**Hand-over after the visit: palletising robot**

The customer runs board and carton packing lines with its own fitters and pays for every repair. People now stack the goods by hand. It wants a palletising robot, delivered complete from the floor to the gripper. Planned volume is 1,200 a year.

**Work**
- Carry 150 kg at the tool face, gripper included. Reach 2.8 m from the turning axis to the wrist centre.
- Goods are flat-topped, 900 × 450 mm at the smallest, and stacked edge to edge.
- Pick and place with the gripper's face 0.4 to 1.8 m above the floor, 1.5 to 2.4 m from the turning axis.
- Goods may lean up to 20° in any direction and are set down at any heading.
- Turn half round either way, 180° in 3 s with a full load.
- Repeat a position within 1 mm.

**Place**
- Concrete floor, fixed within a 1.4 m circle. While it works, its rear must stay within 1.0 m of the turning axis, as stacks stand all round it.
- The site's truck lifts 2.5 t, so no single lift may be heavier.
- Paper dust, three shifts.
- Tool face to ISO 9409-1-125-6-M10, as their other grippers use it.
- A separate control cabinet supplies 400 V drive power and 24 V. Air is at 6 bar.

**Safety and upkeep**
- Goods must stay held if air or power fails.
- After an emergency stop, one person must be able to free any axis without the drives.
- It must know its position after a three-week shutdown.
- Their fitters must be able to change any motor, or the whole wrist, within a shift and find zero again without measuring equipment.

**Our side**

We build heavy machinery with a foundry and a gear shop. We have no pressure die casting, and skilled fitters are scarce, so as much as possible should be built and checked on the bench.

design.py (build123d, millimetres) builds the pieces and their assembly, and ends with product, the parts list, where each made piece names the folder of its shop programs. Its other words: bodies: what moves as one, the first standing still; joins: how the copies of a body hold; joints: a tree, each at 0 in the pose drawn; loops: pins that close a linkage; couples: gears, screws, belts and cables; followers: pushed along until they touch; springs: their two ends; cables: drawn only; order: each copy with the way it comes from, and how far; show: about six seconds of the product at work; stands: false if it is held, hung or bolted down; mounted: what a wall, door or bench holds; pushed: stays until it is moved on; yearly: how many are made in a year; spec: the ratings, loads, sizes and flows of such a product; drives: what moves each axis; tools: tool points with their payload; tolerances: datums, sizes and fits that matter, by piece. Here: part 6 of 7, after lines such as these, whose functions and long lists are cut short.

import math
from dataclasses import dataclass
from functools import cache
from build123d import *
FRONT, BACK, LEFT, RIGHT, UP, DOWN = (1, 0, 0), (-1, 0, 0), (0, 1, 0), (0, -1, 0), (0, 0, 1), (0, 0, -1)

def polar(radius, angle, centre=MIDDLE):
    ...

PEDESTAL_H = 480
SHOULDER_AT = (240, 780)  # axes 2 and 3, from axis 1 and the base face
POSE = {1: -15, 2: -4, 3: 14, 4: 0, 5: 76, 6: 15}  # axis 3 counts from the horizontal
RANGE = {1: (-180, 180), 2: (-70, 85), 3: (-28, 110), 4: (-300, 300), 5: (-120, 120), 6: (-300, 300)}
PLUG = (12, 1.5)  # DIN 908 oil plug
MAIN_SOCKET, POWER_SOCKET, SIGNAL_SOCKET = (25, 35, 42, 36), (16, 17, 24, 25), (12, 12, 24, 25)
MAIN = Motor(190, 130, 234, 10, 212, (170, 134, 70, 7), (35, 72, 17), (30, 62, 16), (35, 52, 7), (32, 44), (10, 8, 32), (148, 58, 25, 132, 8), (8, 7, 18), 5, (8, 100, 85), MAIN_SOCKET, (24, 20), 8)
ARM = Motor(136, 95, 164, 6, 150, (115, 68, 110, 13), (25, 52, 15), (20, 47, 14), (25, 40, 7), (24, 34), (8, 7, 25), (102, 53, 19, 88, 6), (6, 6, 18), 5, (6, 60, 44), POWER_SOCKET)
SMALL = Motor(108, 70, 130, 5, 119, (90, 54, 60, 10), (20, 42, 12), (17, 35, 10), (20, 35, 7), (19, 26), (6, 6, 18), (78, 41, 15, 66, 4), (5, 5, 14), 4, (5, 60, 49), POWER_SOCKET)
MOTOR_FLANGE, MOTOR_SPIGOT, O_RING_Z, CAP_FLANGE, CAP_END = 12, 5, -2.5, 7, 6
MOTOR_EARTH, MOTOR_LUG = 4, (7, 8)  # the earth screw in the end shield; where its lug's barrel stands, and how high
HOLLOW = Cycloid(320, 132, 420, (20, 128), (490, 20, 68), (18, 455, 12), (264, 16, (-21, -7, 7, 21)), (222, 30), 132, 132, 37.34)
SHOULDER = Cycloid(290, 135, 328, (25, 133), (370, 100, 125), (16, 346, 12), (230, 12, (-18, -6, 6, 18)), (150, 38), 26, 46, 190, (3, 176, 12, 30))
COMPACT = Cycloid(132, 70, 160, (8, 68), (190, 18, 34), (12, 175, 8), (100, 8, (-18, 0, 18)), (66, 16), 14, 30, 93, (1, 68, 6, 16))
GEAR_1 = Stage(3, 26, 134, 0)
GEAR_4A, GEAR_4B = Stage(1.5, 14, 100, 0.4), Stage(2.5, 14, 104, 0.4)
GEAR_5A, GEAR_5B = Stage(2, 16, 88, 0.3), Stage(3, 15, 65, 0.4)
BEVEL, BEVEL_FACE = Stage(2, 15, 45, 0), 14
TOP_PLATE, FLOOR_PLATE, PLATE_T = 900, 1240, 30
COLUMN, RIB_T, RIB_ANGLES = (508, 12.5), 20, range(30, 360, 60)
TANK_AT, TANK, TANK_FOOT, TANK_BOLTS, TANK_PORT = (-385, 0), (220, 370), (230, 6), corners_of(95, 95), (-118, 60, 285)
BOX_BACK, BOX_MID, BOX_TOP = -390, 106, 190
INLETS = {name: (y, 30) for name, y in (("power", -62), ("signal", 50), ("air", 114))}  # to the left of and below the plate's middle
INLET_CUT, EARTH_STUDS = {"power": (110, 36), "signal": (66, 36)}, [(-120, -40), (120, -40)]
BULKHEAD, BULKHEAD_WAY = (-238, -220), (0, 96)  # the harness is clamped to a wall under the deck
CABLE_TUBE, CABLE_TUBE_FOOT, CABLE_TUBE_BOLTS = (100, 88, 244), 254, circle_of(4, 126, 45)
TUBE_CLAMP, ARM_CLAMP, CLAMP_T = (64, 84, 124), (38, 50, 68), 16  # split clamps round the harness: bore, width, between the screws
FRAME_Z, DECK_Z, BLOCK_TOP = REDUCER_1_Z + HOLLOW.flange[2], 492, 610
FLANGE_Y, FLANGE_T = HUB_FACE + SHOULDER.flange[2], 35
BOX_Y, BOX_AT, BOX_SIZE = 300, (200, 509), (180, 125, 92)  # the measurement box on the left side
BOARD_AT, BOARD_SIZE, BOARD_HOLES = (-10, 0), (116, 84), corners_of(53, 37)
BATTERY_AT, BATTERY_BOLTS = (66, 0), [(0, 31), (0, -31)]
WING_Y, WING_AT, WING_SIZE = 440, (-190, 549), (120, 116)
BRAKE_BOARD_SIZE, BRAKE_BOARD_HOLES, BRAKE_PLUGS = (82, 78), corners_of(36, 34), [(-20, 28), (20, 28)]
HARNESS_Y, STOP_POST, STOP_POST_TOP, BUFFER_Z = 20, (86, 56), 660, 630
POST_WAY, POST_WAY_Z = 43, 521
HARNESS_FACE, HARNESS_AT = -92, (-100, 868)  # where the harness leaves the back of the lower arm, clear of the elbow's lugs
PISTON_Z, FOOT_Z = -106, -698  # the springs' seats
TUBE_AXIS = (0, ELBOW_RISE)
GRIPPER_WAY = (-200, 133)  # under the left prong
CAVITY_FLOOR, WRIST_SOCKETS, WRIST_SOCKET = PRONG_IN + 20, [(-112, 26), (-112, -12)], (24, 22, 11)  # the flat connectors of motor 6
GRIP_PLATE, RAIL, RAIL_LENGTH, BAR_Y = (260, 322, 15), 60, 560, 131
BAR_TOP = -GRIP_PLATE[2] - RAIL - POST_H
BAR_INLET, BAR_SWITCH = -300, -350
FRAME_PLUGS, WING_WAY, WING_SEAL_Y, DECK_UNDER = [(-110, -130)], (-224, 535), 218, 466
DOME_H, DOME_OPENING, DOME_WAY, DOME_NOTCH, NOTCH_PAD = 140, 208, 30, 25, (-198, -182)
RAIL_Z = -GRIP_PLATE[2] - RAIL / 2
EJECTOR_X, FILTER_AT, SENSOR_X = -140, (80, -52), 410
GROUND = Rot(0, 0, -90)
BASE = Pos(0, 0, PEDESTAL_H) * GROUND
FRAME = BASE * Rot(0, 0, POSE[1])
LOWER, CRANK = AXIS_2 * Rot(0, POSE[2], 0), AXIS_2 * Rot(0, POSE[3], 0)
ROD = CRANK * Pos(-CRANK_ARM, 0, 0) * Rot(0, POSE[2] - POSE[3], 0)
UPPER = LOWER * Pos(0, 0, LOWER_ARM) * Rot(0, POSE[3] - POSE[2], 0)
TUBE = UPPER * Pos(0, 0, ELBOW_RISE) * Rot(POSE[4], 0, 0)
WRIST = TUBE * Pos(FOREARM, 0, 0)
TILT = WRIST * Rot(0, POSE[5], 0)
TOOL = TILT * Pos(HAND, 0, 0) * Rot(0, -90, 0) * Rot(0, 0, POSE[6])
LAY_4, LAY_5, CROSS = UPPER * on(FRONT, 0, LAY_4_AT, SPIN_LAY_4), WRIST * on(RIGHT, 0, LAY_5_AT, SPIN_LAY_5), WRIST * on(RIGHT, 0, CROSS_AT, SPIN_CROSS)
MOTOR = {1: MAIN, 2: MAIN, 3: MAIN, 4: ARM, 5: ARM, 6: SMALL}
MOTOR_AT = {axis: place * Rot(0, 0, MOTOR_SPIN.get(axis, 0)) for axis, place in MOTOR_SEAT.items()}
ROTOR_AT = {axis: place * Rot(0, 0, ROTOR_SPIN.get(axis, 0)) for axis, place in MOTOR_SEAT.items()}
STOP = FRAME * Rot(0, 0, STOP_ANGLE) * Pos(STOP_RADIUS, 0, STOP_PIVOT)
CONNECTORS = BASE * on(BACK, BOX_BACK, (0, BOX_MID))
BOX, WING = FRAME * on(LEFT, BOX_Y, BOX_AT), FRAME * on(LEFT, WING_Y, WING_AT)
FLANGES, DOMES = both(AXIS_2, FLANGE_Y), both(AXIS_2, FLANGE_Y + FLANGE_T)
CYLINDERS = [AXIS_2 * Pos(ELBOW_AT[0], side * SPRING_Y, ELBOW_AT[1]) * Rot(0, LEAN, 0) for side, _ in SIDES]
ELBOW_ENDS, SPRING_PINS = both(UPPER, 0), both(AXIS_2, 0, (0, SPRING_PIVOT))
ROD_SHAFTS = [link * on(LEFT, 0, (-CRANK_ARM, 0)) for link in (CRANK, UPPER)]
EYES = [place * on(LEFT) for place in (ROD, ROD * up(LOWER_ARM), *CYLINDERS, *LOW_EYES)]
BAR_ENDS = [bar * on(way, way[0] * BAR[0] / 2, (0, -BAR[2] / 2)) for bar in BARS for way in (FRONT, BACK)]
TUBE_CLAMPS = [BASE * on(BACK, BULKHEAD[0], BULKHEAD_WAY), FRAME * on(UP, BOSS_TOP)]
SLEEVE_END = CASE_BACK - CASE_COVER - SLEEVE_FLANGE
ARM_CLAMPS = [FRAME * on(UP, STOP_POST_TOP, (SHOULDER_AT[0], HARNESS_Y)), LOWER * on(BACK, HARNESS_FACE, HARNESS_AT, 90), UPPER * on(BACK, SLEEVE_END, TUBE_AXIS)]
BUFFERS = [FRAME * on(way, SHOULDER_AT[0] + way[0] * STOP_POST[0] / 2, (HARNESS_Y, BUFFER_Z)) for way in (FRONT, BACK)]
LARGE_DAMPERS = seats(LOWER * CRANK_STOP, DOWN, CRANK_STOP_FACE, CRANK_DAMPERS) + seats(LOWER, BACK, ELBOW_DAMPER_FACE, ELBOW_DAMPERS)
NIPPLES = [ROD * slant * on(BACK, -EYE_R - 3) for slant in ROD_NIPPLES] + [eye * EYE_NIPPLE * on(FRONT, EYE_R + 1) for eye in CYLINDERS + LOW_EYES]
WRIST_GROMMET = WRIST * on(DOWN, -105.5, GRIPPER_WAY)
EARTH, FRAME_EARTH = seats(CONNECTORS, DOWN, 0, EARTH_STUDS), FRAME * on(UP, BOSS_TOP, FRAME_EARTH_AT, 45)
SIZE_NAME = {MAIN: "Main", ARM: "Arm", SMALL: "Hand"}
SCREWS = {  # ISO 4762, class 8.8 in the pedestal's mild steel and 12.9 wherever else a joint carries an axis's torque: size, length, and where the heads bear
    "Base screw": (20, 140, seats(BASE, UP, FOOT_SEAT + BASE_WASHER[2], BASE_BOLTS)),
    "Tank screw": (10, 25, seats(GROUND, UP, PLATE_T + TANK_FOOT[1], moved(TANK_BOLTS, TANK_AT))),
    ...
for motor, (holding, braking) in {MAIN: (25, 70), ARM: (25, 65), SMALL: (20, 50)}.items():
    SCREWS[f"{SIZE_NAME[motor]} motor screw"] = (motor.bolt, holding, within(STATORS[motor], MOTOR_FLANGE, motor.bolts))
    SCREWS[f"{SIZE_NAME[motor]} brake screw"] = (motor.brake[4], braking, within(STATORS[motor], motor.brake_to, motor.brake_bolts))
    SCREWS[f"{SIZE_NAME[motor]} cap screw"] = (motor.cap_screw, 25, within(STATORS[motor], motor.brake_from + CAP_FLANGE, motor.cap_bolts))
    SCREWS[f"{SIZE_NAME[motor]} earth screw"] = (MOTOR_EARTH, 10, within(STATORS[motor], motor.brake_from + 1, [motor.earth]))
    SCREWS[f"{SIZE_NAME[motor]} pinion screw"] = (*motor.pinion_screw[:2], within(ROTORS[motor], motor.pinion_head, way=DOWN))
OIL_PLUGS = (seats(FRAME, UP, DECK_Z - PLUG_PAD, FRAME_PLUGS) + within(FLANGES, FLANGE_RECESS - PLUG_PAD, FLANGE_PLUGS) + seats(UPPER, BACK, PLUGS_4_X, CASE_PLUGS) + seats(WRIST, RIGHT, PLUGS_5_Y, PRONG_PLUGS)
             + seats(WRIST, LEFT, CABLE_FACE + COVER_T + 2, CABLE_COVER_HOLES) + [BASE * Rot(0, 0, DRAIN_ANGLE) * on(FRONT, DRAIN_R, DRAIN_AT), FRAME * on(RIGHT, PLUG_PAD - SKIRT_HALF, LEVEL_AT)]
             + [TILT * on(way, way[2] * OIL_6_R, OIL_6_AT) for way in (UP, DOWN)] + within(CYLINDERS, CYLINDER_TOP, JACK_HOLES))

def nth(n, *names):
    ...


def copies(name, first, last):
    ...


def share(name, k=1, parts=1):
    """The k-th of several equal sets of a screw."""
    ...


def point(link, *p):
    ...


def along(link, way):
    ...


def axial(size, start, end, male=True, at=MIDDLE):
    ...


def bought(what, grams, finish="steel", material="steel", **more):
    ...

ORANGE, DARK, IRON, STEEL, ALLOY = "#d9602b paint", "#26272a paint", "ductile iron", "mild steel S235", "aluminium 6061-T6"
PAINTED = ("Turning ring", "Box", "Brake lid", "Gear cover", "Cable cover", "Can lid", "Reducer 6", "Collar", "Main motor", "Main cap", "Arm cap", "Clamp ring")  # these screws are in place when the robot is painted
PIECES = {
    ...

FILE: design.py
    "Power inlet": bought("keyed modular industrial connector, 9 poles of 70 A, 9 of 25 A and earth, 690 V", 480, "grey paint", "aluminium"),
    "Signal inlet": bought("keyed industrial connector, 42 poles, 250 V 10 A", 240, "grey paint", "aluminium"),
    "Air inlet": bought("bulkhead push-in fitting M12 x 1.5, 8 mm", 35, "nickel", "brass", threads=[axial(PLUG, 0, -14)]),
    "Air tank": bought("air tank 10 l, 10 bar, with drain, relief valve, non-return valve and a pressure switch ahead of that valve", 7000, "grey paint"),
    "Standoff": bought("hexagon standoff M3 x 10, male and female", 2, "brass", "brass", threads=[axial(3, 0, -6), axial(3, 10, 3, False)]),
    "Spacer nut": bought("hexagon standoff M3 x 14, female", 2, "brass", "brass", threads=[axial(3, 0, 14, False)]),
    "Battery": bought("lithium battery pack 10.8 V 2.6 Ah, not rechargeable, in a case with lugs, with fuse, lead and plug", 75, "blue plastic", "ABS"),
    "Rail cap": bought("end cap for profile 60 x 60, with barbed peg", 15, "grey plastic", "PA6"),
    "Hose fitting": bought("push-in fitting M16 x 1.5, 12 mm", 40, "nickel", "brass", threads=[axial((16, 1.5), 0, -10)]),
    "Ejector": bought("multi-stage vacuum ejector for 4 to 6 bar, using at most 2 l/s of free air, with silencer, non-return valve, normally open suction valve and normally closed blow-off valve, 24 V 2 W each", 1050, "#3a3d42 plastic", "aluminium"),
    "Vacuum switch": bought("vacuum switch M12 x 1.5, set to 50 kPa, 24 V 100 mA", 45, "nickel", "brass", threads=[axial(PLUG, 0, -10)]),
    "Vacuum filter": bought("vacuum filter with bracket", 520, "#55595c plastic", "PP"),
    "Height sensor": bought("plunger switch M18 x 1, 24 V 100 mA", 160, "nickel", "brass", threads=[axial((18, 1), 6, -96)]),
    **{name: {"bought": f"ISO4762 M{size}x{length}", "finish": ORANGE if name.startswith(PAINTED) else "blackened steel"} for name, (size, length, _) in SCREWS.items()},
}


def motor_copies(axis):
    """The copies of one motor, by the name of each part."""
    m = MOTOR[axis]
    size, kin = SIZE_NAME[m], [a for a in MOTOR if MOTOR[a] is m]
    k = kin.index(axis) + 1
    parts = {name[len(size) + 1:]: nth(k, name) for name in PIECES if name.startswith(size + " ") and name != "Arm tube"}
    parts.update({f"{kind} screw": share(f"{size} {kind} screw", k, len(kin)) for kind in ("motor", "brake", "cap")})
    parts.update({name.lower(): nth(axis, name) for name in ("Signal socket", "Signal plug")})
    parts.update({name.lower(): nth(axis - 3, name) for name in ("Resolver stator", "Resolver rotor", "Power socket", "Power plug") if m is not MAIN})
    return {**parts, "end winding": copies(f"{size} end winding", 2 * k - 1, 2 * k), "resolver screw": share("Resolver screw", axis, len(MOTOR))}


TURNING = ("motor shaft", "rotor", "front inner ring", "rear inner ring", "brake disc", "brake key", "shaft key", "pinion screw", "resolver rotor")
PINIONS = {1: "Pinion 1-1", 2: "Shoulder reducer input-1", 3: "Shoulder reducer input-2", 4: "Pinion 4-1", 5: "Bevel pinion-1", 6: "Reducer 6 input-1"}


def motor_side(axis, turning=False):
    return [copy for part, names in motor_copies(axis).items() if (part in TURNING) == turning for copy in names]


def carried(name, k=1):
    """What turns with a reducer's carrier."""
    return nth(k, f"{name} carrier") + copies(f"{name} disc", 2 * k - 1, 2 * k) + copies(f"{name} eccentric shaft", 3 * k - 2, 3 * k)


def reducer_unit(name, k=1):
    """A reducer as it is delivered; a motor's input gear comes loose with it."""
    return nth(k, f"{name} case") + carried(name, k)


def eye_parts(k):
    return nth(k, "Pivot bearing outer ring") + copies("Eye seal", 2 * k - 1, 2 * k)


def jack_plugs(k):
    return copies("Screw plug", 22 + 2 * k, 23 + 2 * k)


def all_screws(*names):
    return [copy for name in names for copy in share(f"{name} screw")]


GRIPPER = (nth(1, "Gripper plate", "Centring ring", "Ejector", "Vacuum filter", "Sensor bracket", "Height sensor") + [c for k in (1, 2) for c in nth(k, "Rail", "Cross rail", "Suction bar", "Foam pad", "Hose fitting", "Vacuum switch")]
           + [c for k in range(1, 5) for c in nth(k, "Rail cap", "Post", "Bar cap", "Post washer", "Rail washer")] + all_screws("Gripper", "Rail", "Cross rail", "Post", "Bar cap", "Ejector", "Filter", "Bracket"))
HANDS = ((1, "left"), (2, "right"))
WRIST_HALVES = {half: nth(1, f"Wrist power {half}", f"Wrist signal {half}") for half in ("socket", "plug")}
ON_ROTOR = {1: ["Pinion bearing inner ring-1"], 4: ["Pinion 4 bearing inner ring-1"], 5: ["Pinion shim-1"]}
BODIES = {
    "base": nth(1, "Base"),
    "frame": nth(1, "Frame", "Reducer 1 case", "Large seal", "Stop axle", "Measurement box", "Measurement board", "Battery", "Brake lid", "Brake release board", "Wing seal", "Pinion bearing outer ring", "Harness clamp")
    + copies("Screw plug", 1, 9) + nth(21, "Screw plug") + copies("Brake button", 1, 4) + copies("Standoff", 1, 4) + copies("Spacer nut", 1, 4)
    + [c for k in (1, 2) for c in nth(k, "Damper", "Buffer", "Motor flange", "Dome", "Shoulder reducer case", "Spring pin", "Dome grommet") + nth(k + 2, "Eye spacer") + nth(k + 4, "Pivot nut", "Pivot bearing inner ring")]
    + all_screws("Turning ring", "Motor flange", "Dome", "Box", "Board", "Battery", "Spacer", "Brake lid", "Buffer", "Bonding") + nth(3, "Earth lug") + nth(2, "Tube clamp") + copies("Clamp screw", 3, 6) + motor_side(1) + motor_side(2) + motor_side(3),
    "stop pin": nth(1, "Stop pin"),
    "centre gear": nth(1, "Centre gear", "Reducer 1 input") + all_screws("Centre gear"),
    "lower arm": nth(1, "Lower arm", "Crank bearing outer ring") + carried("Shoulder reducer", 1) + share("Hub screw", 1, 2) + copies("Elbow bearing cup", 1, 2) + copies("Small seal", 1, 2)
    + nth(2, "Harness clamp") + copies("Clamp screw", 7, 8) + copies("Large damper", 1, 4) + copies("Hub dowel", 1, 3),
    "crank": nth(1, "Crank", "Crank bearing inner ring", "Counterweight", "Rod shaft", "Rod spacer", "Pivot nut", "Pivot bearing inner ring") + carried("Shoulder reducer", 2) + share("Hub screw", 2, 2) + all_screws("Counterweight")
    + copies("Hub dowel", 4, 6) + nth(1, "Weight dowel", "Weight diamond pin"),
    "rod": nth(1, "Parallel rod") + eye_parts(1) + eye_parts(2) + copies("Grease nipple", 1, 2),
    "upper arm": nth(1, "Elbow housing", "Elbow shaft", "Pinion 4 bearing outer ring", "Front tube bearing cup", "Rear tube bearing cup", "Tube seal", "Gear cover 4", "Cable sleeve", "Lay shim", "Cover dowel", "Cover diamond pin") + nth(2, "Rod shaft", "Rod spacer") + copies("Pivot nut", 2, 4) + copies("Pivot bearing inner ring", 2, 4)
    + [c for k in (1, 2) for c in nth(k, "Elbow bearing cone", "Sealing washer", "Elbow nut", "Eye spacer", "Lay bearing cup")] + copies("Screw plug", 10, 13) + all_screws("Gear cover 4") + motor_side(4)
    + nth(3, "Harness clamp") + copies("Clamp screw", 9, 10),
    **{f"{hand} cylinder": nth(k, "Cylinder eye", "Cylinder head", "Cylinder tube", "Cylinder foot", "Guide ring", "Wiper", "Clamp ring", "Guide tube", "Guide bush", "Outer spring", "Inner spring") + share("Clamp ring screw", k, 2) + eye_parts(k + 2)
       + nth(k + 2, "Grease nipple") + jack_plugs(k) for k, hand in HANDS},
    # The lower eye can also swivel in the rod's end, which spares the springs a twist; both rings stand in one body
    **{f"{hand} pull rod": nth(k, "Pull rod", "Piston", "Rod end", "Swivel bearing outer ring", "Swivel bearing inner ring", "Swivel nut") + nth(k + 2, "Cylinder eye") + eye_parts(k + 4) + nth(k + 4, "Grease nipple") for k, hand in HANDS},
    "layshaft 4": nth(1, "Layshaft 4", "Lay wheel 4", "Lay key") + copies("Lay bearing cone", 1, 2),
    "arm tube": nth(1, "Tube shaft", "Front tube bearing cone", "Rear tube bearing cone", "Wheel 4", "Arm tube", "Extender", "Wrist fork", "Gear cover 5", "Cable cover", "End cap", "Layshaft cap", "Tube shim", "Wrist grommet") + nth(2, "Lay shim") + nth(3, "Small seal") + copies("Large seal", 2, 3)
    + copies("Flange dowel", 1, 2) + copies("Flange diamond pin", 1, 2) + nth(2, "Cover dowel", "Cover diamond pin") + copies("Lay bearing cup", 3, 4) + nth(1, "Sealed tilt bearing outer ring", "Tilt bearing outer ring") + copies("Cross bearing outer ring", 1, 2) + copies("Screw plug", 14, 19)
    + nth(1, "Shaft dowel") + copies("Shaft diamond pin", 1, 2) + WRIST_HALVES["socket"] + WRIST_HALVES["plug"] + all_screws("Wheel 4", "Collar", "Extender", "Gear cover 5", "Cable cover", "Wrist socket") + motor_side(5),
    "layshaft 5": nth(1, "Layshaft 5", "Lay wheel 5") + nth(2, "Lay key") + copies("Lay bearing cone", 3, 4),
    "cross shaft": nth(1, "Cross shaft", "Bevel wheel", "Bevel key") + copies("Cross bearing inner ring", 1, 2) + copies("Cross shim", 1, 2),
    "hand": nth(1, "Tilting housing", "Wheel 5", "Cable trunnion", "Can lid", "Reducer 6 case", "Tilt shim") + copies("Wheel dowel", 1, 2) + nth(1, "Sealed tilt bearing inner ring", "Tilt bearing inner ring") + all_screws("Wheel 5", "Trunnion", "Can lid", "Reducer 6") + motor_side(6)
    + copies("Screw plug", 22, 23),
    "tool": nth(1, "Tool flange", "Carrier dowel") + nth(3, "Flange dowel") + carried("Reducer 6") + all_screws("Tool flange") + GRIPPER,
    **{f"rotor {axis}": motor_side(axis, True) + [PINIONS[axis]] + ON_ROTOR.get(axis, []) for axis in MOTOR},
}


def joined(how, piece, *others):
    return [[other, piece, how] for group in others for other in ([group] if isinstance(group, str) else group)]


def motor_joins(axis):
    p = {part: names[0] for part, names in motor_copies(axis).items()}
    return (joined("glue", p["motor housing"], p["stator"]) + joined("glue", p["motor shaft"], p["rotor"]) + joined("press", p["motor housing"], p["front outer ring"], p["motor seal"])
            + joined("press", p["motor shaft"], p["front inner ring"], p["rear inner ring"], p["resolver rotor"], PINIONS[axis]))


RIBS = copies("Pedestal rib", 1, len(RIB_ANGLES))
# Every screw, stud and lock nut is set in threadlocker, and the flat joints of the oil rooms, the vacuum chambers and the boards' covers in flange sealant; neither is drawn or listed
JOINS = [
    *joined("press", "Wrist fork-1", "Wrist grommet-1"),
    *joined("weld", "Pedestal column-1", "Floor plate-1", "Top plate-1", RIBS), *joined("weld", "Floor plate-1", RIBS), *joined("weld", "Top plate-1", RIBS),
    *joined("press", "Frame-1", "Large seal-1", "Stop axle-1", "Wing seal-1", copies("Spring pin", 1, 2)), *joined("press", "Pinion 1-1", "Pinion bearing inner ring-1"),
    *joined("press", "Pinion 4-1", "Pinion 4 bearing inner ring-1"),
    *joined("solder", "Brake release board-1", copies("Brake button", 1, 4)),
    *joined("press", "Lower arm-1", copies("Elbow bearing cup", 1, 2), copies("Small seal", 1, 2), copies("Hub dowel", 1, 3)),
    *joined("press", "Crank-1", "Crank bearing inner ring-1", "Rod shaft-1", copies("Hub dowel", 4, 6), nth(1, "Weight dowel", "Weight diamond pin")),
    *joined("press", "Parallel rod-1", eye_parts(1), eye_parts(2)),
    *[join for k in range(1, 5) for join in joined("press", f"Cylinder eye-{k}", eye_parts(k + 2))],
    *[join for k in (1, 2) for join in joined("weld", f"Cylinder tube-{k}", nth(k, "Cylinder head", "Cylinder foot")) + joined("weld", f"Cylinder head-{k}", f"Guide tube-{k}") + joined("weld", f"Pull rod-{k}", f"Piston-{k}")
      + joined("braze", f"Guide tube-{k}", f"Guide bush-{k}") + joined("press", f"Cylinder foot-{k}", f"Guide ring-{k}") + joined("press", f"Rod end-{k}", f"Swivel bearing outer ring-{k}")],
    *joined("press", "Elbow housing-1", nth(1, "Elbow shaft", "Front tube bearing cup", "Rear tube bearing cup", "Tube seal", "Cover dowel", "Cover diamond pin"), "Rod shaft-2"),
    *joined("press", "Gear cover 4-1", "Cable sleeve-1"),
    *[join for k, housing in enumerate(nth(1, "Elbow housing", "Gear cover 4", "Wrist fork", "Gear cover 5"), 1) for join in joined("press", housing, f"Lay bearing cup-{k}")],
    *joined("press", "Tube shaft-1", "Front tube bearing cone-1", "Shaft dowel-1", copies("Shaft diamond pin", 1, 2)), *joined("press", "Wheel 4-1", "Small seal-3"),
    *joined("press", "Layshaft 4-1", "Lay wheel 4-1", copies("Lay bearing cone", 1, 2)), *joined("press", "Layshaft 5-1", "Lay wheel 5-1", copies("Lay bearing cone", 3, 4)),
    *joined("press", "Arm tube-1", nth(1, "Flange dowel", "Flange diamond pin")),
    *joined("press", "Wrist fork-1", nth(2, "Flange dowel", "Flange diamond pin", "Cover dowel", "Cover diamond pin"), copies("Large seal", 2, 3), nth(1, "Sealed tilt bearing outer ring", "Tilt bearing outer ring"), "Cross bearing outer ring-1", "End cap-1", "Layshaft cap-1"),
    *joined("press", "Gear cover 5-1", "Cross bearing outer ring-2"),
    *joined("press", "Cross shaft-1", "Bevel wheel-1", copies("Cross bearing inner ring", 1, 2)),
    *joined("press", "Cable trunnion-1", "Sealed tilt bearing inner ring-1"), *joined("press", "Wheel 5-1", "Tilt bearing inner ring-1"), *joined("press", "Tilting housing-1", copies("Wheel dowel", 1, 2)),
    *joined("press", "Tool flange-1", "Flange dowel-3", "Carrier dowel-1"), *joined("press", "Gripper plate-1", "Centring ring-1"),
    *[join for k in (1, 2) for join in joined("press", f"Rail-{k}", copies("Rail cap", 2 * k - 1, 2 * k)) + joined("glue", f"Suction bar-{k}", f"Foam pad-{k}")],
    *[join for axis in MOTOR for join in motor_joins(axis)],
]


def hinge(name, base, moves, link, way, **more):
    return {"name": name, "type": "hinge", "on": base, "moves": moves, "at": point(link, 0, 0, 0), "axis": along(link, way), **more}


def axis_joint(n, base, moves, link, way, **more):
    return hinge(f"axis {n}", base, moves, link, way, range=[limit - POSE[n] for limit in RANGE[n]], **more)


def middle_of(n):
    return sum(RANGE[n]) / 2


HOUSED_IN = {1: "frame", 2: "frame", 3: "frame", 4: "upper arm", 5: "arm tube", 6: "hand"}
JOINTS = [
    axis_joint(1, "base", "frame", FRAME, UP),
    axis_joint(2, "frame", "lower arm", LOWER, LEFT, after={"axis 3": middle_of(2) - POSE[3]}),
    axis_joint(3, "frame", "crank", CRANK, LEFT, after={"axis 2": middle_of(3) - POSE[2]}),
    hinge("elbow", "lower arm", "upper arm", UPPER, LEFT),
    hinge("rod pivot", "crank", "rod", ROD, LEFT),
    axis_joint(4, "upper arm", "arm tube", TUBE, FRONT),
    axis_joint(5, "arm tube", "hand", TILT, LEFT),
    axis_joint(6, "hand", "tool", TOOL, UP),
    hinge("stop pin", "frame", "stop pin", STOP, FRONT, range=[-32, 32], holds_by="load"),
    *[hinge(f"{hand} cylinder", "upper arm", f"{hand} cylinder", CYLINDERS[k - 1], LEFT) for k, hand in HANDS],
    *[{"name": f"{hand} stroke", "type": "slide", "on": f"{hand} cylinder", "moves": f"{hand} pull rod", "at": point(CYLINDERS[k - 1], 0, 0, FOOT_Z), "axis": along(CYLINDERS[k - 1], DOWN)} for k, hand in HANDS],
    hinge("centre gear", "frame", "centre gear", FRAME, UP),
    hinge("layshaft 4", "upper arm", "layshaft 4", LAY_4, UP),
    hinge("layshaft 5", "arm tube", "layshaft 5", LAY_5, UP),
    hinge("cross shaft", "arm tube", "cross shaft", CROSS, UP),
    *[hinge(f"rotor {axis}", HOUSED_IN[axis], f"rotor {axis}", ROTOR_AT[axis], UP) for axis in MOTOR],
]


def couple(follows, drive, ratio, *between, **more):
    return {"follows": follows, "drive": drive, "ratio": ratio, "between": list(between), **more}


COUPLES = [
    couple("centre gear", "axis 1", -HOLLOW.ratio, "Reducer 1 input-1", "Reducer 1 carrier-1", unit=True),
    couple("rotor 1", "centre gear", -GEAR_1.ratio, PINIONS[1], "Centre gear-1"),
    couple("rotor 2", "axis 2", SHOULDER.ratio, PINIONS[2], "Shoulder reducer carrier-1", unit=True),
    couple("rotor 3", "axis 3", -SHOULDER.ratio, PINIONS[3], "Shoulder reducer carrier-2", unit=True),
    couple("layshaft 4", "axis 4", -GEAR_4B.ratio, "Layshaft 4-1", "Wheel 4-1"),
    couple("rotor 4", "layshaft 4", -GEAR_4A.ratio, PINIONS[4], "Lay wheel 4-1"),
    couple("layshaft 5", "axis 5", GEAR_5B.ratio, "Layshaft 5-1", "Wheel 5-1"),
    couple("cross shaft", "layshaft 5", -GEAR_5A.ratio, "Cross shaft-1", "Lay wheel 5-1"),
    couple("rotor 5", "cross shaft", -BEVEL.ratio, PINIONS[5], "Bevel wheel-1"),
    couple("rotor 6", "axis 6", COMPACT.ratio, PINIONS[6], "Reducer 6 carrier-1", unit=True),
]
# Each rating lies under the motor's torque times the ratio, less 15% in a cycloidal reducer and 2% in each pair of gears.
RATINGS = {1: (4400, 11000, 100), 2: (4400, 11000, 90), 3: (4400, 11000, 90), 4: (900, 2200, 120), 5: (1150, 2600, 120), 6: (500, 1300, 190)}  # N m rated and peak, degrees a second


# ---------------------------------------------------------------- order of assembly
def put(names, link=None, way=UP, travel=200):
    return {"put": [names] if isinstance(names, str) else names, **({"from": along(link, way), "travel": travel} if link else {})}


def put_sideways(name, link, k=1, parts=1):
    """Screws that come in from the side, square to the line through link's origin that they run along."""
    steps = []
    for copy in share(name, k, parts):
        place = SCREWS[name][2][int(copy.rpartition("-")[2]) - 1]
        lift, out = Vector(along(place, UP)), place.position - link.position
        steps.append({"put": [copy], "path": [list(lift * (SCREWS[name][1] + 15)), list((out - lift * out.dot(lift)).normalized() * 220)]})
    return steps


def aside(name, first, *steps):
    return {"group": name, "steps": [put(first), *steps]}


def pair(name, k=1, rings=("outer ring", "inner ring")):
    return nth(k, *[f"{name} {part}" for part in rings])


def taper(name, k=1):
    return pair(name, k, ("cup", "cone"))


PINION_BEARINGS = {1: ("Pinion bearing", UP), 4: ("Pinion 4 bearing", DOWN)}  # and the end of its pinion that each is pressed on from


def motor_steps(axis):
    """A motor is built aside, and its pinion is drawn on by its screw; then it slides into mesh."""
    p, m, place, turning = motor_copies(axis), MOTOR[axis], MOTOR_AT[axis], ROTOR_AT[axis]
    down = lambda *parts: put([copy for part in parts for copy in p[part]], place, UP, m.overall + 60)
    if axis in PINION_BEARINGS:
        name, way = PINION_BEARINGS[axis]
        pinion = [aside(f"pinion {axis}", PINIONS[axis], put(pair(name), place, way, 130)), put(f"@pinion {axis}", place, DOWN, 80)]
    else:
        pinion = [put(name, place, DOWN, 80) for name in ON_ROTOR.get(axis, []) + [PINIONS[axis]]]
    return [aside(f"rotor {axis}", p["motor shaft"], down("rotor"), down("rear outer ring", "rear inner ring")),
            aside(f"motor {axis}", p["motor housing"], down("front outer ring", "front inner ring"), down("stator", "end winding"), put(f"@rotor {axis}", place, UP, m.overall + 60), down("wave spring"), down("end shield"),
                  down("earth lug"), down("earth screw"), put(p["brake key"], turning, FRONT, 130),
                  down("brake", "brake disc"), down("brake screw"), down("resolver stator", "resolver rotor"), down("resolver screw"), down("motor cap"), down("cap screw"), *[down(part) for part in ("ratchet plug",) if part in p], down("power socket", "signal socket"),
                  down("power plug", "signal plug"), put(p["motor seal"], place, DOWN, 80), put(p["O-ring"], place, DOWN, 80), put(p["shaft key"], turning, FRONT, 130), *pinion, put(p["pinion screw"], place, DOWN))]


def fit_motor(axis):
    return [put(f"@motor {axis}", MOTOR_AT[axis], UP, 260), put(motor_copies(axis)["motor screw"], MOTOR_AT[axis], UP, 280)]


def clamp_steps(name, k, travel=200):
    place = (TUBE_CLAMPS + ARM_CLAMPS)[k - 1]
    return [put(name, place, UP, travel), put(share("Clamp screw", k, 5), place, UP, travel)]


def eye_steps(k):
    return [put(pair("Pivot bearing", k), EYES[k - 1], UP, 60), put(f"Eye seal-{2 * k - 1}", EYES[k - 1], UP, 30), put(f"Eye seal-{2 * k}", EYES[k - 1], DOWN, 30), put(f"Grease nipple-{k}", NIPPLES[k - 1], UP, 20)]


def rod_shaft_steps(k):
    place = ROD_SHAFTS[k - 1]
    return [put(f"Rod shaft-{k}", place, UP, 200), put(f"Rod spacer-{k}", place, DOWN, 100), put(f"Pivot nut-{k}", place, DOWN, 40)]


def shoulder_steps(k):
    place = FLANGES[k - 1]
    return [put(copies("Hub dowel", 3 * k - 2, 3 * k), place), put(reducer_unit("Shoulder reducer", k), place), put(share("Hub screw", k, 2), place), put(f"Motor flange-{k}", place), put(share("Motor flange screw", k, 2), place), put(copies("Screw plug", 4 * k - 2, 4 * k + 1), place),
            *fit_motor(k + 1), aside(f"dome {k}", f"Dome-{k}", put(f"Dome grommet-{k}", place, DOWN, 60)), put(f"@dome {k}", place, UP, 260), put(share("Dome screw", k, 2), place), put(f"Spring pin-{k}", place)]


def elbow_steps(k):
    place = ELBOW_ENDS[k - 1]
    return [put(f"Small seal-{k}", place), put(taper("Elbow bearing", k), place), put(f"Sealing washer-{k}", place), put(f"Elbow nut-{k}", place)]


def cylinder_steps(k):
    """Two M12 x 1.5 jacking screws, which are tools, hold the piston out until both eyes are on their pins; plugs then take their place."""
    place, side = CYLINDERS[k - 1], FLANGES[k - 1]
    return [aside(f"piston rod {k}", f"Pull rod-{k}", put(f"Piston-{k}", place, UP, 60)),
            aside(f"head {k}", f"Cylinder head-{k}", put(f"Guide tube-{k}", place, DOWN, 60), put(f"Guide bush-{k}", place, DOWN, 60)),
            aside(f"upper eye {k}", f"Cylinder eye-{k}", *eye_steps(k + 2)),
            aside(f"lower eye {k}", f"Cylinder eye-{k + 2}", *eye_steps(k + 4), put(f"Rod end-{k}", place, UP, 80), put(pair("Swivel bearing", k), place, UP, 60), put(f"Swivel nut-{k}", place, UP, 40)),
            aside(f"cylinder {k}", f"Cylinder foot-{k}", put(f"Guide ring-{k}", place, DOWN), put(f"Wiper-{k}", place, DOWN), put(f"Clamp ring-{k}", place, DOWN), put(share("Clamp ring screw", k, 2), place, DOWN),
                  put(f"Cylinder tube-{k}", place, UP, 40), put(nth(k, "Outer spring", "Inner spring"), place, UP, 660),
                  put(f"@piston rod {k}", place, UP, 680), put(f"@head {k}", place, UP, 600), put(f"@upper eye {k}", place, UP, 80), put(f"@lower eye {k}", place, DOWN, 80)),
            put(f"@cylinder {k}", side), put(nth(k, "Eye spacer") + nth(k + 2, "Eye spacer"), side), put(nth(k + 2, "Pivot nut") + nth(k + 4, "Pivot nut"), side), put(jack_plugs(k), place, UP, 20)]


def damper_steps(*numbers):
    return [put(f"Large damper-{n}", LARGE_DAMPERS[n - 1], UP, 22) for n in numbers]


def buffer_steps(k):
    return [put(f"Buffer-{k}", BUFFERS[k - 1], UP, 60), put(share("Buffer screw", k, 2), BUFFERS[k - 1], UP, 60)]


def plug_steps(*numbers):
    return [put(f"Screw plug-{n}", OIL_PLUGS[n - 1], UP, 20) for n in numbers]


def bar_steps(k):
    ends = [step for n in (2 * k - 1, 2 * k) for step in (put(f"Bar cap-{n}", BAR_ENDS[n - 1]), put(share("Bar cap screw", n, 4), BAR_ENDS[n - 1]))]
    return aside(f"bar {k}", f"Suction bar-{k}", *ends, put(f"Foam pad-{k}", TOOL, DOWN), put(nth(k, "Hose fitting", "Vacuum switch"), TOOL), put([f"Post-{n}" for n in (2 * k - 1, 2 * k)], TOOL))


ORDER = [
    put("Floor plate-1"), put("Pedestal column-1", GROUND), put(RIBS, GROUND, UP, 450), put("Top plate-1", GROUND), put(copies("Guide sleeve", 1, 2), GROUND),
    put("Air tank-1", GROUND, BACK, 450), *put_sideways("Tank screw", GROUND * Pos(-125, 0, 0)),  # the inner two pass between the tank and the ribs
    *[step for axis in MOTOR for step in motor_steps(axis)],
    aside("connectors", "Connector plate-1", put(nth(1, "Power inlet", "Signal inlet", "Air inlet"), CONNECTORS), put(all_screws("Connector"), CONNECTORS),
          put(copies("Earth lug", 1, 2), CONNECTORS, DOWN), put(all_screws("Earth"), CONNECTORS, DOWN), put(copies("Earth nut", 1, 2), CONNECTORS)),
    aside("base", "Base-1", put("Cable tube-1", BASE), put(all_screws("Cable tube"), BASE, UP, 280), *clamp_steps("Tube clamp-1", 1), put("@connectors", CONNECTORS), put(all_screws("Connector plate"), CONNECTORS),
          put(copies("Base washer", 1, 8), BASE), *plug_steps(20)),
    aside("reducer 1", reducer_unit("Reducer 1") + ["Reducer 1 input-1"], put("Centre gear-1", BASE), put(all_screws("Centre gear"), BASE)),
    aside("turret", "Frame-1", put("Large seal-1", BASE, DOWN), put("@reducer 1", BASE, DOWN), put(all_screws("Turning ring"), BASE, DOWN), put("Stop pin-1", BASE, DOWN), put("Stop axle-1", STOP, FRONT),
          put("@base", BASE, DOWN, 320), put(all_screws("Neck"), BASE, DOWN, 320)),
    put("@turret", BASE), *put_sideways("Base screw", BASE), put(copies("Damper", 1, 2) + ["Screw plug-1"], BASE), *clamp_steps("Tube clamp-2", 2, 620),
    put("Earth lug-3", BASE, UP, 30), put(all_screws("Bonding"), BASE, UP, 30), *plug_steps(21), *buffer_steps(1), *buffer_steps(2), *clamp_steps("Harness clamp-1", 3),
    put(copies("Standoff", 1, 4) + ["Battery-1"], BOX), put("Measurement board-1", BOX), put(share("Board screw", 1, 2) + all_screws("Battery"), BOX), put("Measurement box-1", BOX), put(all_screws("Box"), BOX),
    aside("brake release", "Brake lid-1", put(copies("Brake button", 1, 4), WING), put(copies("Spacer nut", 1, 4), WING, DOWN), put(all_screws("Spacer"), WING), put("Brake release board-1", WING, DOWN), put(share("Board screw", 2, 2), WING, DOWN)),
    put("Wing seal-1", WING, UP, 240), put("@brake release", WING), put(all_screws("Brake lid"), WING),
    aside("crank", "Crank-1", put(pair("Crank bearing"), LOWER, LEFT)),
    aside("arms", "Lower arm-1", *damper_steps(1, 2, 3, 4), *clamp_steps("Harness clamp-2", 4), put("@crank", LOWER, RIGHT)),
    put("@arms", BASE, UP, 600), *shoulder_steps(1), *shoulder_steps(2),
    put(nth(1, "Weight dowel", "Weight diamond pin"), CRANK), put("Counterweight-1", CRANK, UP, 300), put(all_screws("Counterweight"), CRANK),
    aside("rod", "Parallel rod-1", *eye_steps(1), *eye_steps(2)), put("@rod", ROD, UP, 400), *rod_shaft_steps(1), *fit_motor(1),
    aside("layshaft 4", "Layshaft 4-1", put("Lay key-1", LAY_4, FRONT), put("Lay wheel 4-1", LAY_4), put("Lay bearing cone-1", LAY_4), put("Lay bearing cone-2", LAY_4, DOWN)),
    aside("tube shaft", "Tube shaft-1", put("Shaft dowel-1", UPPER, FRONT)),
    aside("wheel 4", "Wheel 4-1", put("Small seal-3", UPPER, BACK)),
    aside("gears 4", "@wheel 4", put("@layshaft 4", UPPER, RIGHT)),  # they go in meshed, as the wheel's rim lies between the lay wheel and the rear cone
    aside("gear cover 4", "Gear cover 4-1", put(copies("Screw plug", 10, 13) + ["Cable sleeve-1"], UPPER, BACK), put("Lay shim-1", UPPER, FRONT), put("Lay bearing cup-2", UPPER, FRONT)),
    aside("elbow", "Elbow housing-1", put(taper("Front tube bearing"), UPPER, FRONT), put("Tube seal-1", UPPER, FRONT), put("@tube shaft", UPPER, FRONT, 420), put(taper("Rear tube bearing"), UPPER, BACK),
          put(copies("Shaft diamond pin", 1, 2), UPPER, BACK), put("Lay bearing cup-1", UPPER, BACK), put("Tube shim-1", UPPER, BACK),
          put("@gears 4", UPPER, BACK), put(all_screws("Wheel 4"), UPPER, BACK),
          put(nth(1, "Cover dowel", "Cover diamond pin"), UPPER, BACK), put("@gear cover 4", UPPER, BACK), put(all_screws("Gear cover 4"), UPPER, BACK), *fit_motor(4), *clamp_steps("Harness clamp-3", 5)),
    put("@elbow", LOWER, UP, 300), put("Elbow shaft-1", UPPER, LEFT, 460), *elbow_steps(1), *elbow_steps(2), *rod_shaft_steps(2), *cylinder_steps(1), *cylinder_steps(2),
    put("Arm tube-1", TUBE, FRONT), *put_sideways("Collar screw", TUBE), put(nth(1, "Flange dowel", "Flange diamond pin"), TUBE, FRONT), put("Extender-1", TUBE, FRONT), *put_sideways("Extender screw", TUBE, 1, 2),
    aside("tool flange", "Tool flange-1", put("Carrier dowel-1", TILT, BACK), put("Flange dowel-3", TILT, FRONT)),
    aside("hand", "Tilting housing-1", *fit_motor(6), put(reducer_unit("Reducer 6"), TILT, FRONT), put(all_screws("Reducer 6"), TILT, FRONT), put("@tool flange", TILT, FRONT), put(all_screws("Tool flange"), TILT, FRONT),
          put("Can lid-1", TILT, BACK), put(all_screws("Can lid"), TILT, BACK), *plug_steps(22, 23)),
    aside("cross shaft", "Cross shaft-1", put("Bevel key-1", CROSS, FRONT), put("Bevel wheel-1", CROSS, DOWN), put("Cross shim-1", CROSS, DOWN), put("Cross shim-2", CROSS)),
    aside("layshaft 5", "Layshaft 5-1", put("Lay key-2", LAY_5, FRONT), put("Lay wheel 5-1", LAY_5), put("Lay bearing cone-4", LAY_5)),
    aside("gear cover 5", "Gear cover 5-1", put("Lay shim-2", WRIST, LEFT), put("Lay bearing cup-4", WRIST, LEFT)),
    aside("trunnion", "Cable trunnion-1", put("Tilt shim-1", WRIST, RIGHT), put(pair("Sealed tilt bearing"), WRIST, RIGHT)),
    aside("wheel 5", "Wheel 5-1", put(pair("Tilt bearing"), WRIST, LEFT)),  # the right prong is warmed to 60 C for the outer ring, which the wheel hides from the press
    aside("wrist", "Wrist fork-1", put("Wrist grommet-1", WRIST_GROMMET, UP, 30), put("Large seal-2", WRIST, LEFT), put("Large seal-3", WRIST, RIGHT), put("@hand", WRIST, FRONT, 320),
          put("@trunnion", WRIST, LEFT), put(all_screws("Trunnion"), WRIST, LEFT), put(pair("Cross bearing", 1), WRIST, LEFT), put("@cross shaft", WRIST, RIGHT, 260),
          put(taper("Lay bearing", 3), WRIST, RIGHT), put(copies("Wheel dowel", 1, 2), WRIST, RIGHT), put("@wheel 5", WRIST, RIGHT), put(all_screws("Wheel 5"), WRIST, RIGHT), put("@layshaft 5", WRIST, RIGHT),
          put(pair("Cross bearing", 2), WRIST, RIGHT), put(nth(2, "Cover dowel", "Cover diamond pin"), WRIST, RIGHT), put("@gear cover 5", WRIST, RIGHT), put(all_screws("Gear cover 5") + copies("Screw plug", 14, 17), WRIST, RIGHT),
          put("End cap-1", WRIST, LEFT), {"put": ["Layshaft cap-1"], "path": [list(20 * Vector(along(WRIST, LEFT))), list(200 * Vector(along(WRIST, UP)))]},
          put(WRIST_HALVES["socket"], WRIST, LEFT), put(all_screws("Wrist socket"), WRIST, LEFT), *fit_motor(5), put(nth(2, "Flange dowel", "Flange diamond pin"), WRIST, BACK)),
    put("@wrist", TUBE, FRONT, 320), *put_sideways("Extender screw", TUBE, 2, 2),
    {"put": WRIST_HALVES["plug"], "path": [list(12 * Vector(along(WRIST, BACK))), list(60 * Vector(along(WRIST, LEFT)))]},
    put("Cable cover-1", WRIST, LEFT), put(all_screws("Cable cover") + copies("Screw plug", 18, 19), WRIST, LEFT),
    bar_steps(1), bar_steps(2),
    aside("gripper", "Rail-1", put(copies("Cross rail", 1, 2), TOOL, RIGHT), put(copies("Rail washer", 1, 2), TOOL, LEFT), put(share("Cross rail screw", 1, 2), TOOL, LEFT), put("Rail-2", TOOL, RIGHT),
          put(copies("Rail washer", 3, 4), TOOL, RIGHT), put(share("Cross rail screw", 2, 2), TOOL, RIGHT),
          put(nth(1, "Rail cap") + nth(4, "Rail cap"), TOOL, FRONT), put(copies("Rail cap", 2, 3), TOOL, BACK), put("Gripper plate-1", TOOL), put(all_screws("Rail") + ["Centring ring-1"], TOOL), put("Sensor bracket-1", TOOL, DOWN),
          put(all_screws("Bracket"), TOOL, DOWN), put("Height sensor-1", TOOL), put("@bar 1", TOOL, DOWN), put("@bar 2", TOOL, DOWN), put(copies("Post washer", 1, 4), TOOL), put(all_screws("Post"), TOOL), put("Ejector-1", TOOL, LEFT), put(all_screws("Ejector"), TOOL, LEFT),
          put("Vacuum filter-1", TOOL, RIGHT), put(all_screws("Filter"), TOOL, RIGHT)),
    put("@gripper", TOOL, DOWN), put(all_screws("Gripper"), TOOL, DOWN),
]


# ---------------------------------------------------------------- cables and hoses
def via(body, link, *rows):
    """Points (x, y, z, way) on one body, each with the way in which the cable passes it."""
    return [(body, (link * Pos(*row[:3])).position, Vector(along(link, row[3])).normalized()) for row in rows]


def lane(points, side, u, v=0):
    """The points of one cable of a bundle: u to the side of its middle."""
    side, beside = Vector(side), []
    for body, p, way in points:
        side = (side - way * side.dot(way)).normalized()
        beside.append((body, p + side * u + way.cross(side) * v, way))
    return beside


def backward(points):
    return [(body, p, -way) for body, p, way in points[::-1]]

def cable(d, finish, *legs):
    return {"d": d, "finish": finish, "through": [[body, [round(v, 2) for v in p], [round(v, 4) for v in way]] for leg in legs for body, p, way in leg]}


# Between its two clamps the harness lies in a loose half turn inside the base: 1.3 m of it share axis 1's twist, 140 degrees a metre.
DOWN_THE_BASE = via("base", BASE, (0, 0, CABLE_TUBE_FOOT, DOWN), (0, 0, 205, DOWN), (28, 62, 96, (0.5, 0.7, -0.5)), (130, 92, 62, (1, -0.4, 0)), (176, -50, 60, (-0.3, -1, 0)), (10, -172, 60, (-1, 0, 0)),
                    (-100, -86, 78, (-0.3, 1, 0.15)), (BULKHEAD[1] + 10, *BULKHEAD_WAY, BACK), (BULKHEAD[0] - CLAMP_T, *BULKHEAD_WAY, BACK))


def from_base(inlet, pin, slot, heading):
    """From a pin of an inlet through the base and up the cable tube, where it lies at the angle slot, and out over the deck toward heading."""
    y, z = INLETS[inlet][0], BOX_MID - INLETS[inlet][1]
    (u, v), (du, dv) = polar(27, slot), polar(1, heading)
    return (via("base", BASE, (BOX_BACK + (10 if inlet == "air" else 18), y + pin, z - 4 * (inlet == "power"), FRONT)) + backward(lane(DOWN_THE_BASE, along(BASE, FRONT), u, -v))
            + via("frame", FRAME, (u, v, DECK_Z + 20, UP), (u + 34 * du, v + 34 * dv, DECK_Z + 54, (du, dv, 0))))


def board_plug(k):
    """The middle of the k-th plug on the underside of the measurement board."""
    return (21 if k % 2 else -21), 12 * (k // 2) - 18


def from_board(k, window=True):
    """From the measurement board through the left block, and out of its window."""
    u, v = board_plug(k)
    x, y, z = BOX_AT[0] + BOARD_AT[0] + u, 222 - u / 3, BOX_AT[1] - v
    rows = [(x, BOX_Y + 10, z, RIGHT), (x, y + 34, z, RIGHT), (x - 34, y, 526 - 0.7 * v, BACK), (134 + u / 3, y, 526 - 0.7 * v, BACK), (110 + u / 3, y - 24, 526 - 0.7 * v, RIGHT), (110 + u / 3, 122, 526 - 0.7 * v, RIGHT)]
    return via("frame", FRAME, *rows[:None if window else 3])


def outlet(m, which):
    """Where the cable leaves a motor's power (0) or signal (1) plug, in the motor's coordinates with y counted toward that plug."""
    reach, height = (m.socket, SIGNAL_SOCKET)[which][2:]
    return -reach, abs(m.sockets[which][1]), m.overall + height


def to_plug(axis, which, *rows):
    """Into that plug; rows are in the same coordinates."""
    sign = 1 - 2 * which
    rows = [(x, sign * y, z, (way[0], sign * way[1], way[2])) for x, y, z, way in (*rows, (*outlet(MOTOR[axis], which), FRONT))]
    return via(HOUSED_IN[axis], MOTOR_AT[axis], *rows)


def to_motor_1(which):
    (_, y, top), bend = outlet(MAIN, which), (40, 24)[which]
    return to_plug(1, which, (-119, y, -35, UP), (-79 - bend, y, top - bend, UP), (-79, y, top, FRONT))


def to_shoulder(axis, which):
    """Out of the block's top, through the dome and out of its opening."""
    side, (x, y, top) = 5 - 2 * axis, outlet(MAIN, which)
    low, lip = side * (-5, 7)[which], math.sqrt((DOME_OPENING / 2 - 4.5) ** 2 - y ** 2)
    return (via("frame", FRAME, (66 + 18 * which, side * 246, 562, UP), (66 + 18 * which, side * 246, 596, UP), (-6 + low, side * (FLANGE_Y + FLANGE_T + DOME_WAY), 736, UP))
            + to_plug(axis, which, (-203, 5 + 2 * which, DOME_WAY, FRONT), (-178, 5 + 2 * which, DOME_WAY, FRONT), (-138, 26, 62, (0.55, 0.35, 0.75)), (-lip, y, 127, (0.6, 0.1, 0.8)), (x - 32, y, 166, UP), (x - 32, y, top - 32, UP)))


# The harness crosses axis 2 through its middle, where it only bends: it is longest with the lower arm upright.
UP_THE_ARM = (via("frame", FRAME, *[(SHOULDER_AT[0] + x, HARNESS_Y, z, way) for x, z, way in ((-78, POST_WAY_Z, FRONT), (-POST_WAY, POST_WAY_Z, FRONT), (0, POST_WAY_Z + POST_WAY, UP), (0, STOP_POST_TOP + CLAMP_T, UP))])
              + via("lower arm", LOWER, (0, HARNESS_Y, 120, UP), (36, 24, 400, UP), (24, -30, 760, UP), (-12, -66, 852, (-0.65, -0.55, 0.5)), (HARNESS_FACE + 10, *HARNESS_AT, BACK), (HARNESS_FACE - CLAMP_T, *HARNESS_AT, BACK),
                    (-152, -108, 888, (-0.75, -0.25, 0.65))))
# A loop between the rod and the right cylinder gives the elbow 0.9 m between its clamps; with the arm folded it needs 0.84.
ELBOW_LOOP = via("upper arm", UPPER, (-500, -122, -50, (-0.75, 0, 0.65)))
INTO_THE_TUBE = (via("upper arm", UPPER, (-545, -92, 120, (0.25, 0.45, 0.85)), (SLEEVE_END - CLAMP_T - 6, *TUBE_AXIS, FRONT), (-280, *TUBE_AXIS, FRONT))
                 + via("arm tube", TUBE, (700, 0, 0, FRONT)))
PAST_MOTOR_5 = via("arm tube", WRIST, (-640, 75.5, 0, FRONT), (-322, 75.5, 0, FRONT), (-275, 95, 0, (1, 0.75, 0)))


def upper_harness(slot, tube=True):
    offset = polar(15, 60 * slot) if tube else (0, 8 * slot)
    return lane(UP_THE_ARM + ELBOW_LOOP + INTO_THE_TUBE * tube, along(FRAME, LEFT), *offset)


def to_motor_4(which):
    _, y, top = outlet(ARM, which)
    return via("upper arm", UPPER, (-460, -168 + 12 * which, 70, (0.9, -0.25, 0.3))) + to_plug(4, which, (-118, y, 10, (0.2, 0, 1)), (-84, y, top - 40, UP), (-44, y, top, FRONT))


def to_motor_5(which):
    _, y, top = outlet(ARM, which)
    return to_plug(5, which, (-52, y, top + 28, DOWN))


WRIST_LINE_Y = CAVITY_FLOOR + WRIST_SOCKET[2] / 2


def to_wrist_plug(which):
    x, z = WRIST_SOCKETS[which]
    return lane(PAST_MOTOR_5, along(WRIST, UP), 17 - 10 * which) + via("arm tube", WRIST, (-196, 130, 20 - 16 * which, (1, 0.1, 0.1 - 0.3 * which)), (x - WRIST_SOCKET[0], WRIST_LINE_Y, z, FRONT))


def to_motor_6(which):
    """From its socket in the left prong, in an arch that gives axis 5 its slack, and through the trunnion."""
    (x, start), z, (_, y, top) = WRIST_SOCKETS[which], (7, -7)[which], outlet(SMALL, which)
    arch = [(-26, 138, 57, FRONT), (8, 138, 23, DOWN)] if which == 0 else [(-35, 137, -64, FRONT), (-5, 137, -35, UP)]
    return (via("arm tube", WRIST, (x + WRIST_SOCKET[0] / 2, WRIST_LINE_Y, start, FRONT), *arch) + via("arm tube", TILT, (7, 110, z, RIGHT))
            + via("hand", TILT, (7, 88, z, RIGHT), (-21, 60, z, BACK)) + to_plug(6, which, (-53, y, top - 28, UP)))


def to_gripper(z, x):
    # Below the wrist both lines are coiled, to follow axes 5 and 6; they are drawn plain
    return lane(PAST_MOTOR_5, along(WRIST, UP), z) + via("arm tube", WRIST, (-240, 119, z - 5, (1, 0.55, -0.4)), (GRIPPER_WAY[0] + x, GRIPPER_WAY[1], -64, DOWN), (GRIPPER_WAY[0] + x, GRIPPER_WAY[1], -118, DOWN))


def to_wing(z):
    """Low along the tower of motor 1, beside the crank's sweep."""
    return via("frame", FRAME, (-84, 91, 512 + z, BACK), (-160, 93, 514 + z, (-1, 0.1, 0.1)), (WING_WAY[0], 165, WING_WAY[1] + z, LEFT), (WING_WAY[0], 350, WING_WAY[1] + z, LEFT),
               (WING_AT[0] + BRAKE_PLUGS[z < 0][0], WING_Y - 15.6, WING_AT[1] - BRAKE_PLUGS[0][1], LEFT))


def motor_leads(axis):
    """Inside the cap: the phases to the winding, earth to its screw in the end shield, and the signal socket's leads to the resolver, the brake and the winding's thermal sensor."""
    m, start, inside = MOTOR[axis], MOTOR[axis].overall - CAP_END, lambda *rows: via(HOUSED_IN[axis], MOTOR_AT[axis], *rows)
    y, way, winding = m.sockets[1][1], m.lead_way[1], m.stack_to + m.stator[3]
    lug = (m.earth[0] + MOTOR_LUG[0], m.earth[1])
    return [cable(3, "green plastic", inside((m.socket[0] / 2 - 3, m.sockets[0][1] + 2, start, DOWN), (*lug, m.brake_to - 2, DOWN), (*lug, m.brake_from + MOTOR_LUG[1], DOWN))),
            cable(5, "black rubber", inside((0, m.sockets[0][1] + m.socket[0] / 2 - 4, start, DOWN), (0, way, m.brake_to - 6, DOWN), (0, way, winding, DOWN))),
            cable(2.5, "grey plastic", inside((0, y, start, DOWN), *[(0, y + 9, m.brake_to + 9, LEFT)] * (y < -30), (0, -m.resolver[0] / 2, m.brake_to + 9, LEFT))),
            cable(2.5, "blue plastic", inside((4, y, start, DOWN), (4, y + 2, m.brake_to, DOWN))),
            cable(1.6, "white plastic", inside((-4, y, start, DOWN), (-12, y + 2, m.brake_to + 10, (-1, 0.4, 0)), (y / 2 - 13, 0, m.brake_to + 10, LEFT), (-12, way - 3, m.brake_to + 8, (1, 0.6, -0.2)),
                                               (-3.4, way, m.brake_to - 3, DOWN), (-3.4, way, winding, DOWN)))]


def on_gripper(*rows):
    return via("tool", TOOL, *rows)


POWER, SIGNAL, HOSE = "black rubber", "dark grey plastic", "#27406e plastic"
VALVES_Z = RAIL_Z + 52
# The power inlet's earth goes to a stud on the connector plate, and by the fourth core of each motor's cable to a screw in its end shield; a 6 mm2 lead from a second stud crosses axis 1 to the frame.
# Rails, all from the cabinet through the base's two inlets:
# - 400 V from six drives, with earth: motors 1 to 3 by 4 x 2.5 mm2 (17 A, 42 A peak, on contacts of 70 and 46 A), motors 4 to 6 by 4 x 1.5 mm2 (7 A, 18 A peak, on 25 and 20 A),
#   each from the power inlet to its motor's power plug.
# - 24 V 6 A that frees all six brakes, fused in the cabinet and switched by its contactors: signal inlet, brake release board, link to the measurement board, then one pair in each motor's signal cable.
# - 24 V 2 A, fused and never switched, to the brake release board's four buttons, for axes 1, 4, 5 and 6: each frees its own brake, also after an emergency stop.
# - 24 V 0.5 A and the serial bus: signal inlet to the measurement board, which excites and reads the six resolvers and loops the thermal sensors. Without mains it goes on doing so in bursts from its 10.8 V battery.
#   Each motor's signal cable has ten cores, on twelve poles: six for the resolver, two for the brake, two for the thermal sensor.
# - 24 V 1 A for the gripper, in eight cores: signal inlet to the ejector's two valves, and on to the height sensor and to each bar's vacuum switch; the controller lifts only while both switches are closed,
#   and sets the load down when one opens. Air at 6 bar: tank on the pedestal, then air inlet to the ejector, whose non-return valve shuts the bars off if the air fails. The tank's pressure switch has its own lead to the cabinet.
# The stop buttons are on the cabinet and the fence: they open its two contactors, which cut the drives and the 6 A rail.
# All cables that cross an axis are torsion cable, rated 360 degrees a metre. Motor 6's part at two flat connectors under the cable cover, so that the wrist comes off as a unit.
# Cable ties bind each bundle, and rubber plugs close the windows of the frame's blocks round it; neither is drawn
CABLES = [
    cable(8, HOSE, via("base", GROUND, (TANK_AT[0] + TANK_PORT[0], TANK_AT[1] + TANK_PORT[1], PLATE_T + TANK_PORT[2], UP), (-515, INLETS["air"][0], 450, UP),
                       (BOX_BACK - 30, INLETS["air"][0], PEDESTAL_H + BOX_MID - INLETS["air"][1], FRONT))),
    cable(10, POWER, from_base("power", -8, 144, 118), via("frame", FRAME, (-92, 92, 541, BACK), (-120, 93, 541, BACK)), to_motor_1(0)),
    cable(10, POWER, from_base("power", -24, 108, 55), via("frame", FRAME, (68, 140, 522, LEFT), (66, 206, 522, LEFT)), to_shoulder(2, 0)),
    cable(10, POWER, from_base("power", -40, 252, -52), via("frame", FRAME, (68, -140, 522, RIGHT), (66, -206, 522, RIGHT)), to_shoulder(3, 0)),
    cable(8, POWER, from_base("power", 10, 0, 10), upper_harness(0.5, False), to_motor_4(0)),
    cable(8, POWER, from_base("power", 24, 324, 10), upper_harness(4), to_motor_5(0)),
    cable(8, POWER, from_base("power", 38, 288, 12), upper_harness(3), to_wrist_plug(0)),
    cable(8, POWER, to_motor_6(0)),
    cable(7, SIGNAL, from_base("signal", -16, 72, 12), backward(from_board(7))),
    cable(6, SIGNAL, from_base("signal", 0, 180, 112), to_wing(3.6)),
    cable(7, SIGNAL, from_board(6), via("frame", FRAME, (74, 86, 514, BACK)), to_wing(-3.4)),
    cable(6, SIGNAL, from_board(2), via("frame", FRAME, (70, 90, 538, BACK)), to_motor_1(1)),
    cable(6, SIGNAL, from_board(0, False), via("frame", FRAME, (110, 240, 538, (-1, 0.4, 0))), to_shoulder(2, 1)),
    cable(6, SIGNAL, from_board(5), via("frame", FRAME, (106, HARNESS_Y, 502, RIGHT), (100, -122, 526, RIGHT), (84, -210, 526, RIGHT)), to_shoulder(3, 1)),
    cable(6, SIGNAL, from_board(1), upper_harness(-0.5, False), to_motor_4(1)),
    cable(6, SIGNAL, from_board(3), upper_harness(0), to_motor_5(1)),
    cable(6, SIGNAL, from_board(4), upper_harness(5), to_wrist_plug(1)),
    cable(6, SIGNAL, to_motor_6(1)),
    *[cable(1.6, f"{colour} plastic", via("frame", BOX, (BATTERY_AT[0] - 10, y, 26, BACK), (BATTERY_AT[0] - 24, y, 11.6, DOWN))) for colour, y in (("red", -1), ("black", 1))],
    cable(8, HOSE, from_base("air", 0, 36, 8), upper_harness(1), to_gripper(-4, 4), on_gripper((-236, 198, 58, (0.15, 0, -1)), (-186, 192, RAIL_Z + 35, DOWN))),
    cable(6, SIGNAL, from_base("signal", 16, 216, 22), upper_harness(2), to_gripper(-15, -4.5), on_gripper((-270, 214, 66, DOWN), (-148, 203, VALVES_Z, FRONT))),
    cable(4, SIGNAL, on_gripper((-92, 183, VALVES_Z, FRONT), (200, 120, 14, (1, -0.5, 0)), (380, 14, 0, (1, -0.4, -0.2)), (SENSOR_X, 0, RAIL_Z - 6, DOWN))),
    cable(4, SIGNAL, on_gripper((-148, 179, VALVES_Z - 8, BACK), (-310, 156, 0, (-1, -0.4, -0.1)), (BAR_SWITCH, BAR_Y, BAR_TOP + 48, DOWN))),
    cable(4, SIGNAL, on_gripper((-148, 179, VALVES_Z + 4, BACK), (-290, 150, 16, (-1, -0.6, 0)), (BAR_SWITCH, -70, 6, (0, -1, -0.2)), (BAR_SWITCH, -BAR_Y, BAR_TOP + 48, DOWN))),
    cable(12, HOSE, on_gripper((EJECTOR_X + 96, 198, RAIL_Z, FRONT), (70, 204, -6, (1, 0, 0.5)), (212, 60, 36, RIGHT), (220, -173, 20, RIGHT))),
    cable(12, HOSE, on_gripper((180, -213, 8, BACK), (-250, -176, 12, (-1, 0.4, -0.1)), (BAR_INLET, -BAR_Y, -48, DOWN), (BAR_INLET, -BAR_Y, BAR_TOP + 24, DOWN))),
    cable(12, HOSE, on_gripper((180, -213, 24, BACK), (-200, -150, 26, (-1, 0.6, 0)), (-304, 50, 6, (0, 1, -0.2)), (BAR_INLET, BAR_Y, -60, DOWN), (BAR_INLET, BAR_Y, BAR_TOP + 24, DOWN))),
    cable(5, "green plastic", via("base", BASE, (BOX_BACK + 18, INLETS["power"][0] - 50, BOX_MID - INLETS["power"][1] + 8, FRONT), (BOX_BACK + 40, EARTH_STUDS[0][0] + 4, BOX_MID, (0, -0.15, 1))), via("base", EARTH[0], (0, -16, 10, DOWN))),
    cable(5, "green plastic", via("base", EARTH[1], (0, -16, 10, UP)), backward(DOWN_THE_BASE), via("frame", FRAME, (0, 0, DECK_Z + 40, UP), (-16, -28, DECK_Z + 74, (-0.5, -0.85, 0))), via("frame", FRAME_EARTH, (0, -16, 10, DOWN))),
    *[lead for axis in MOTOR for lead in motor_leads(axis)],
]
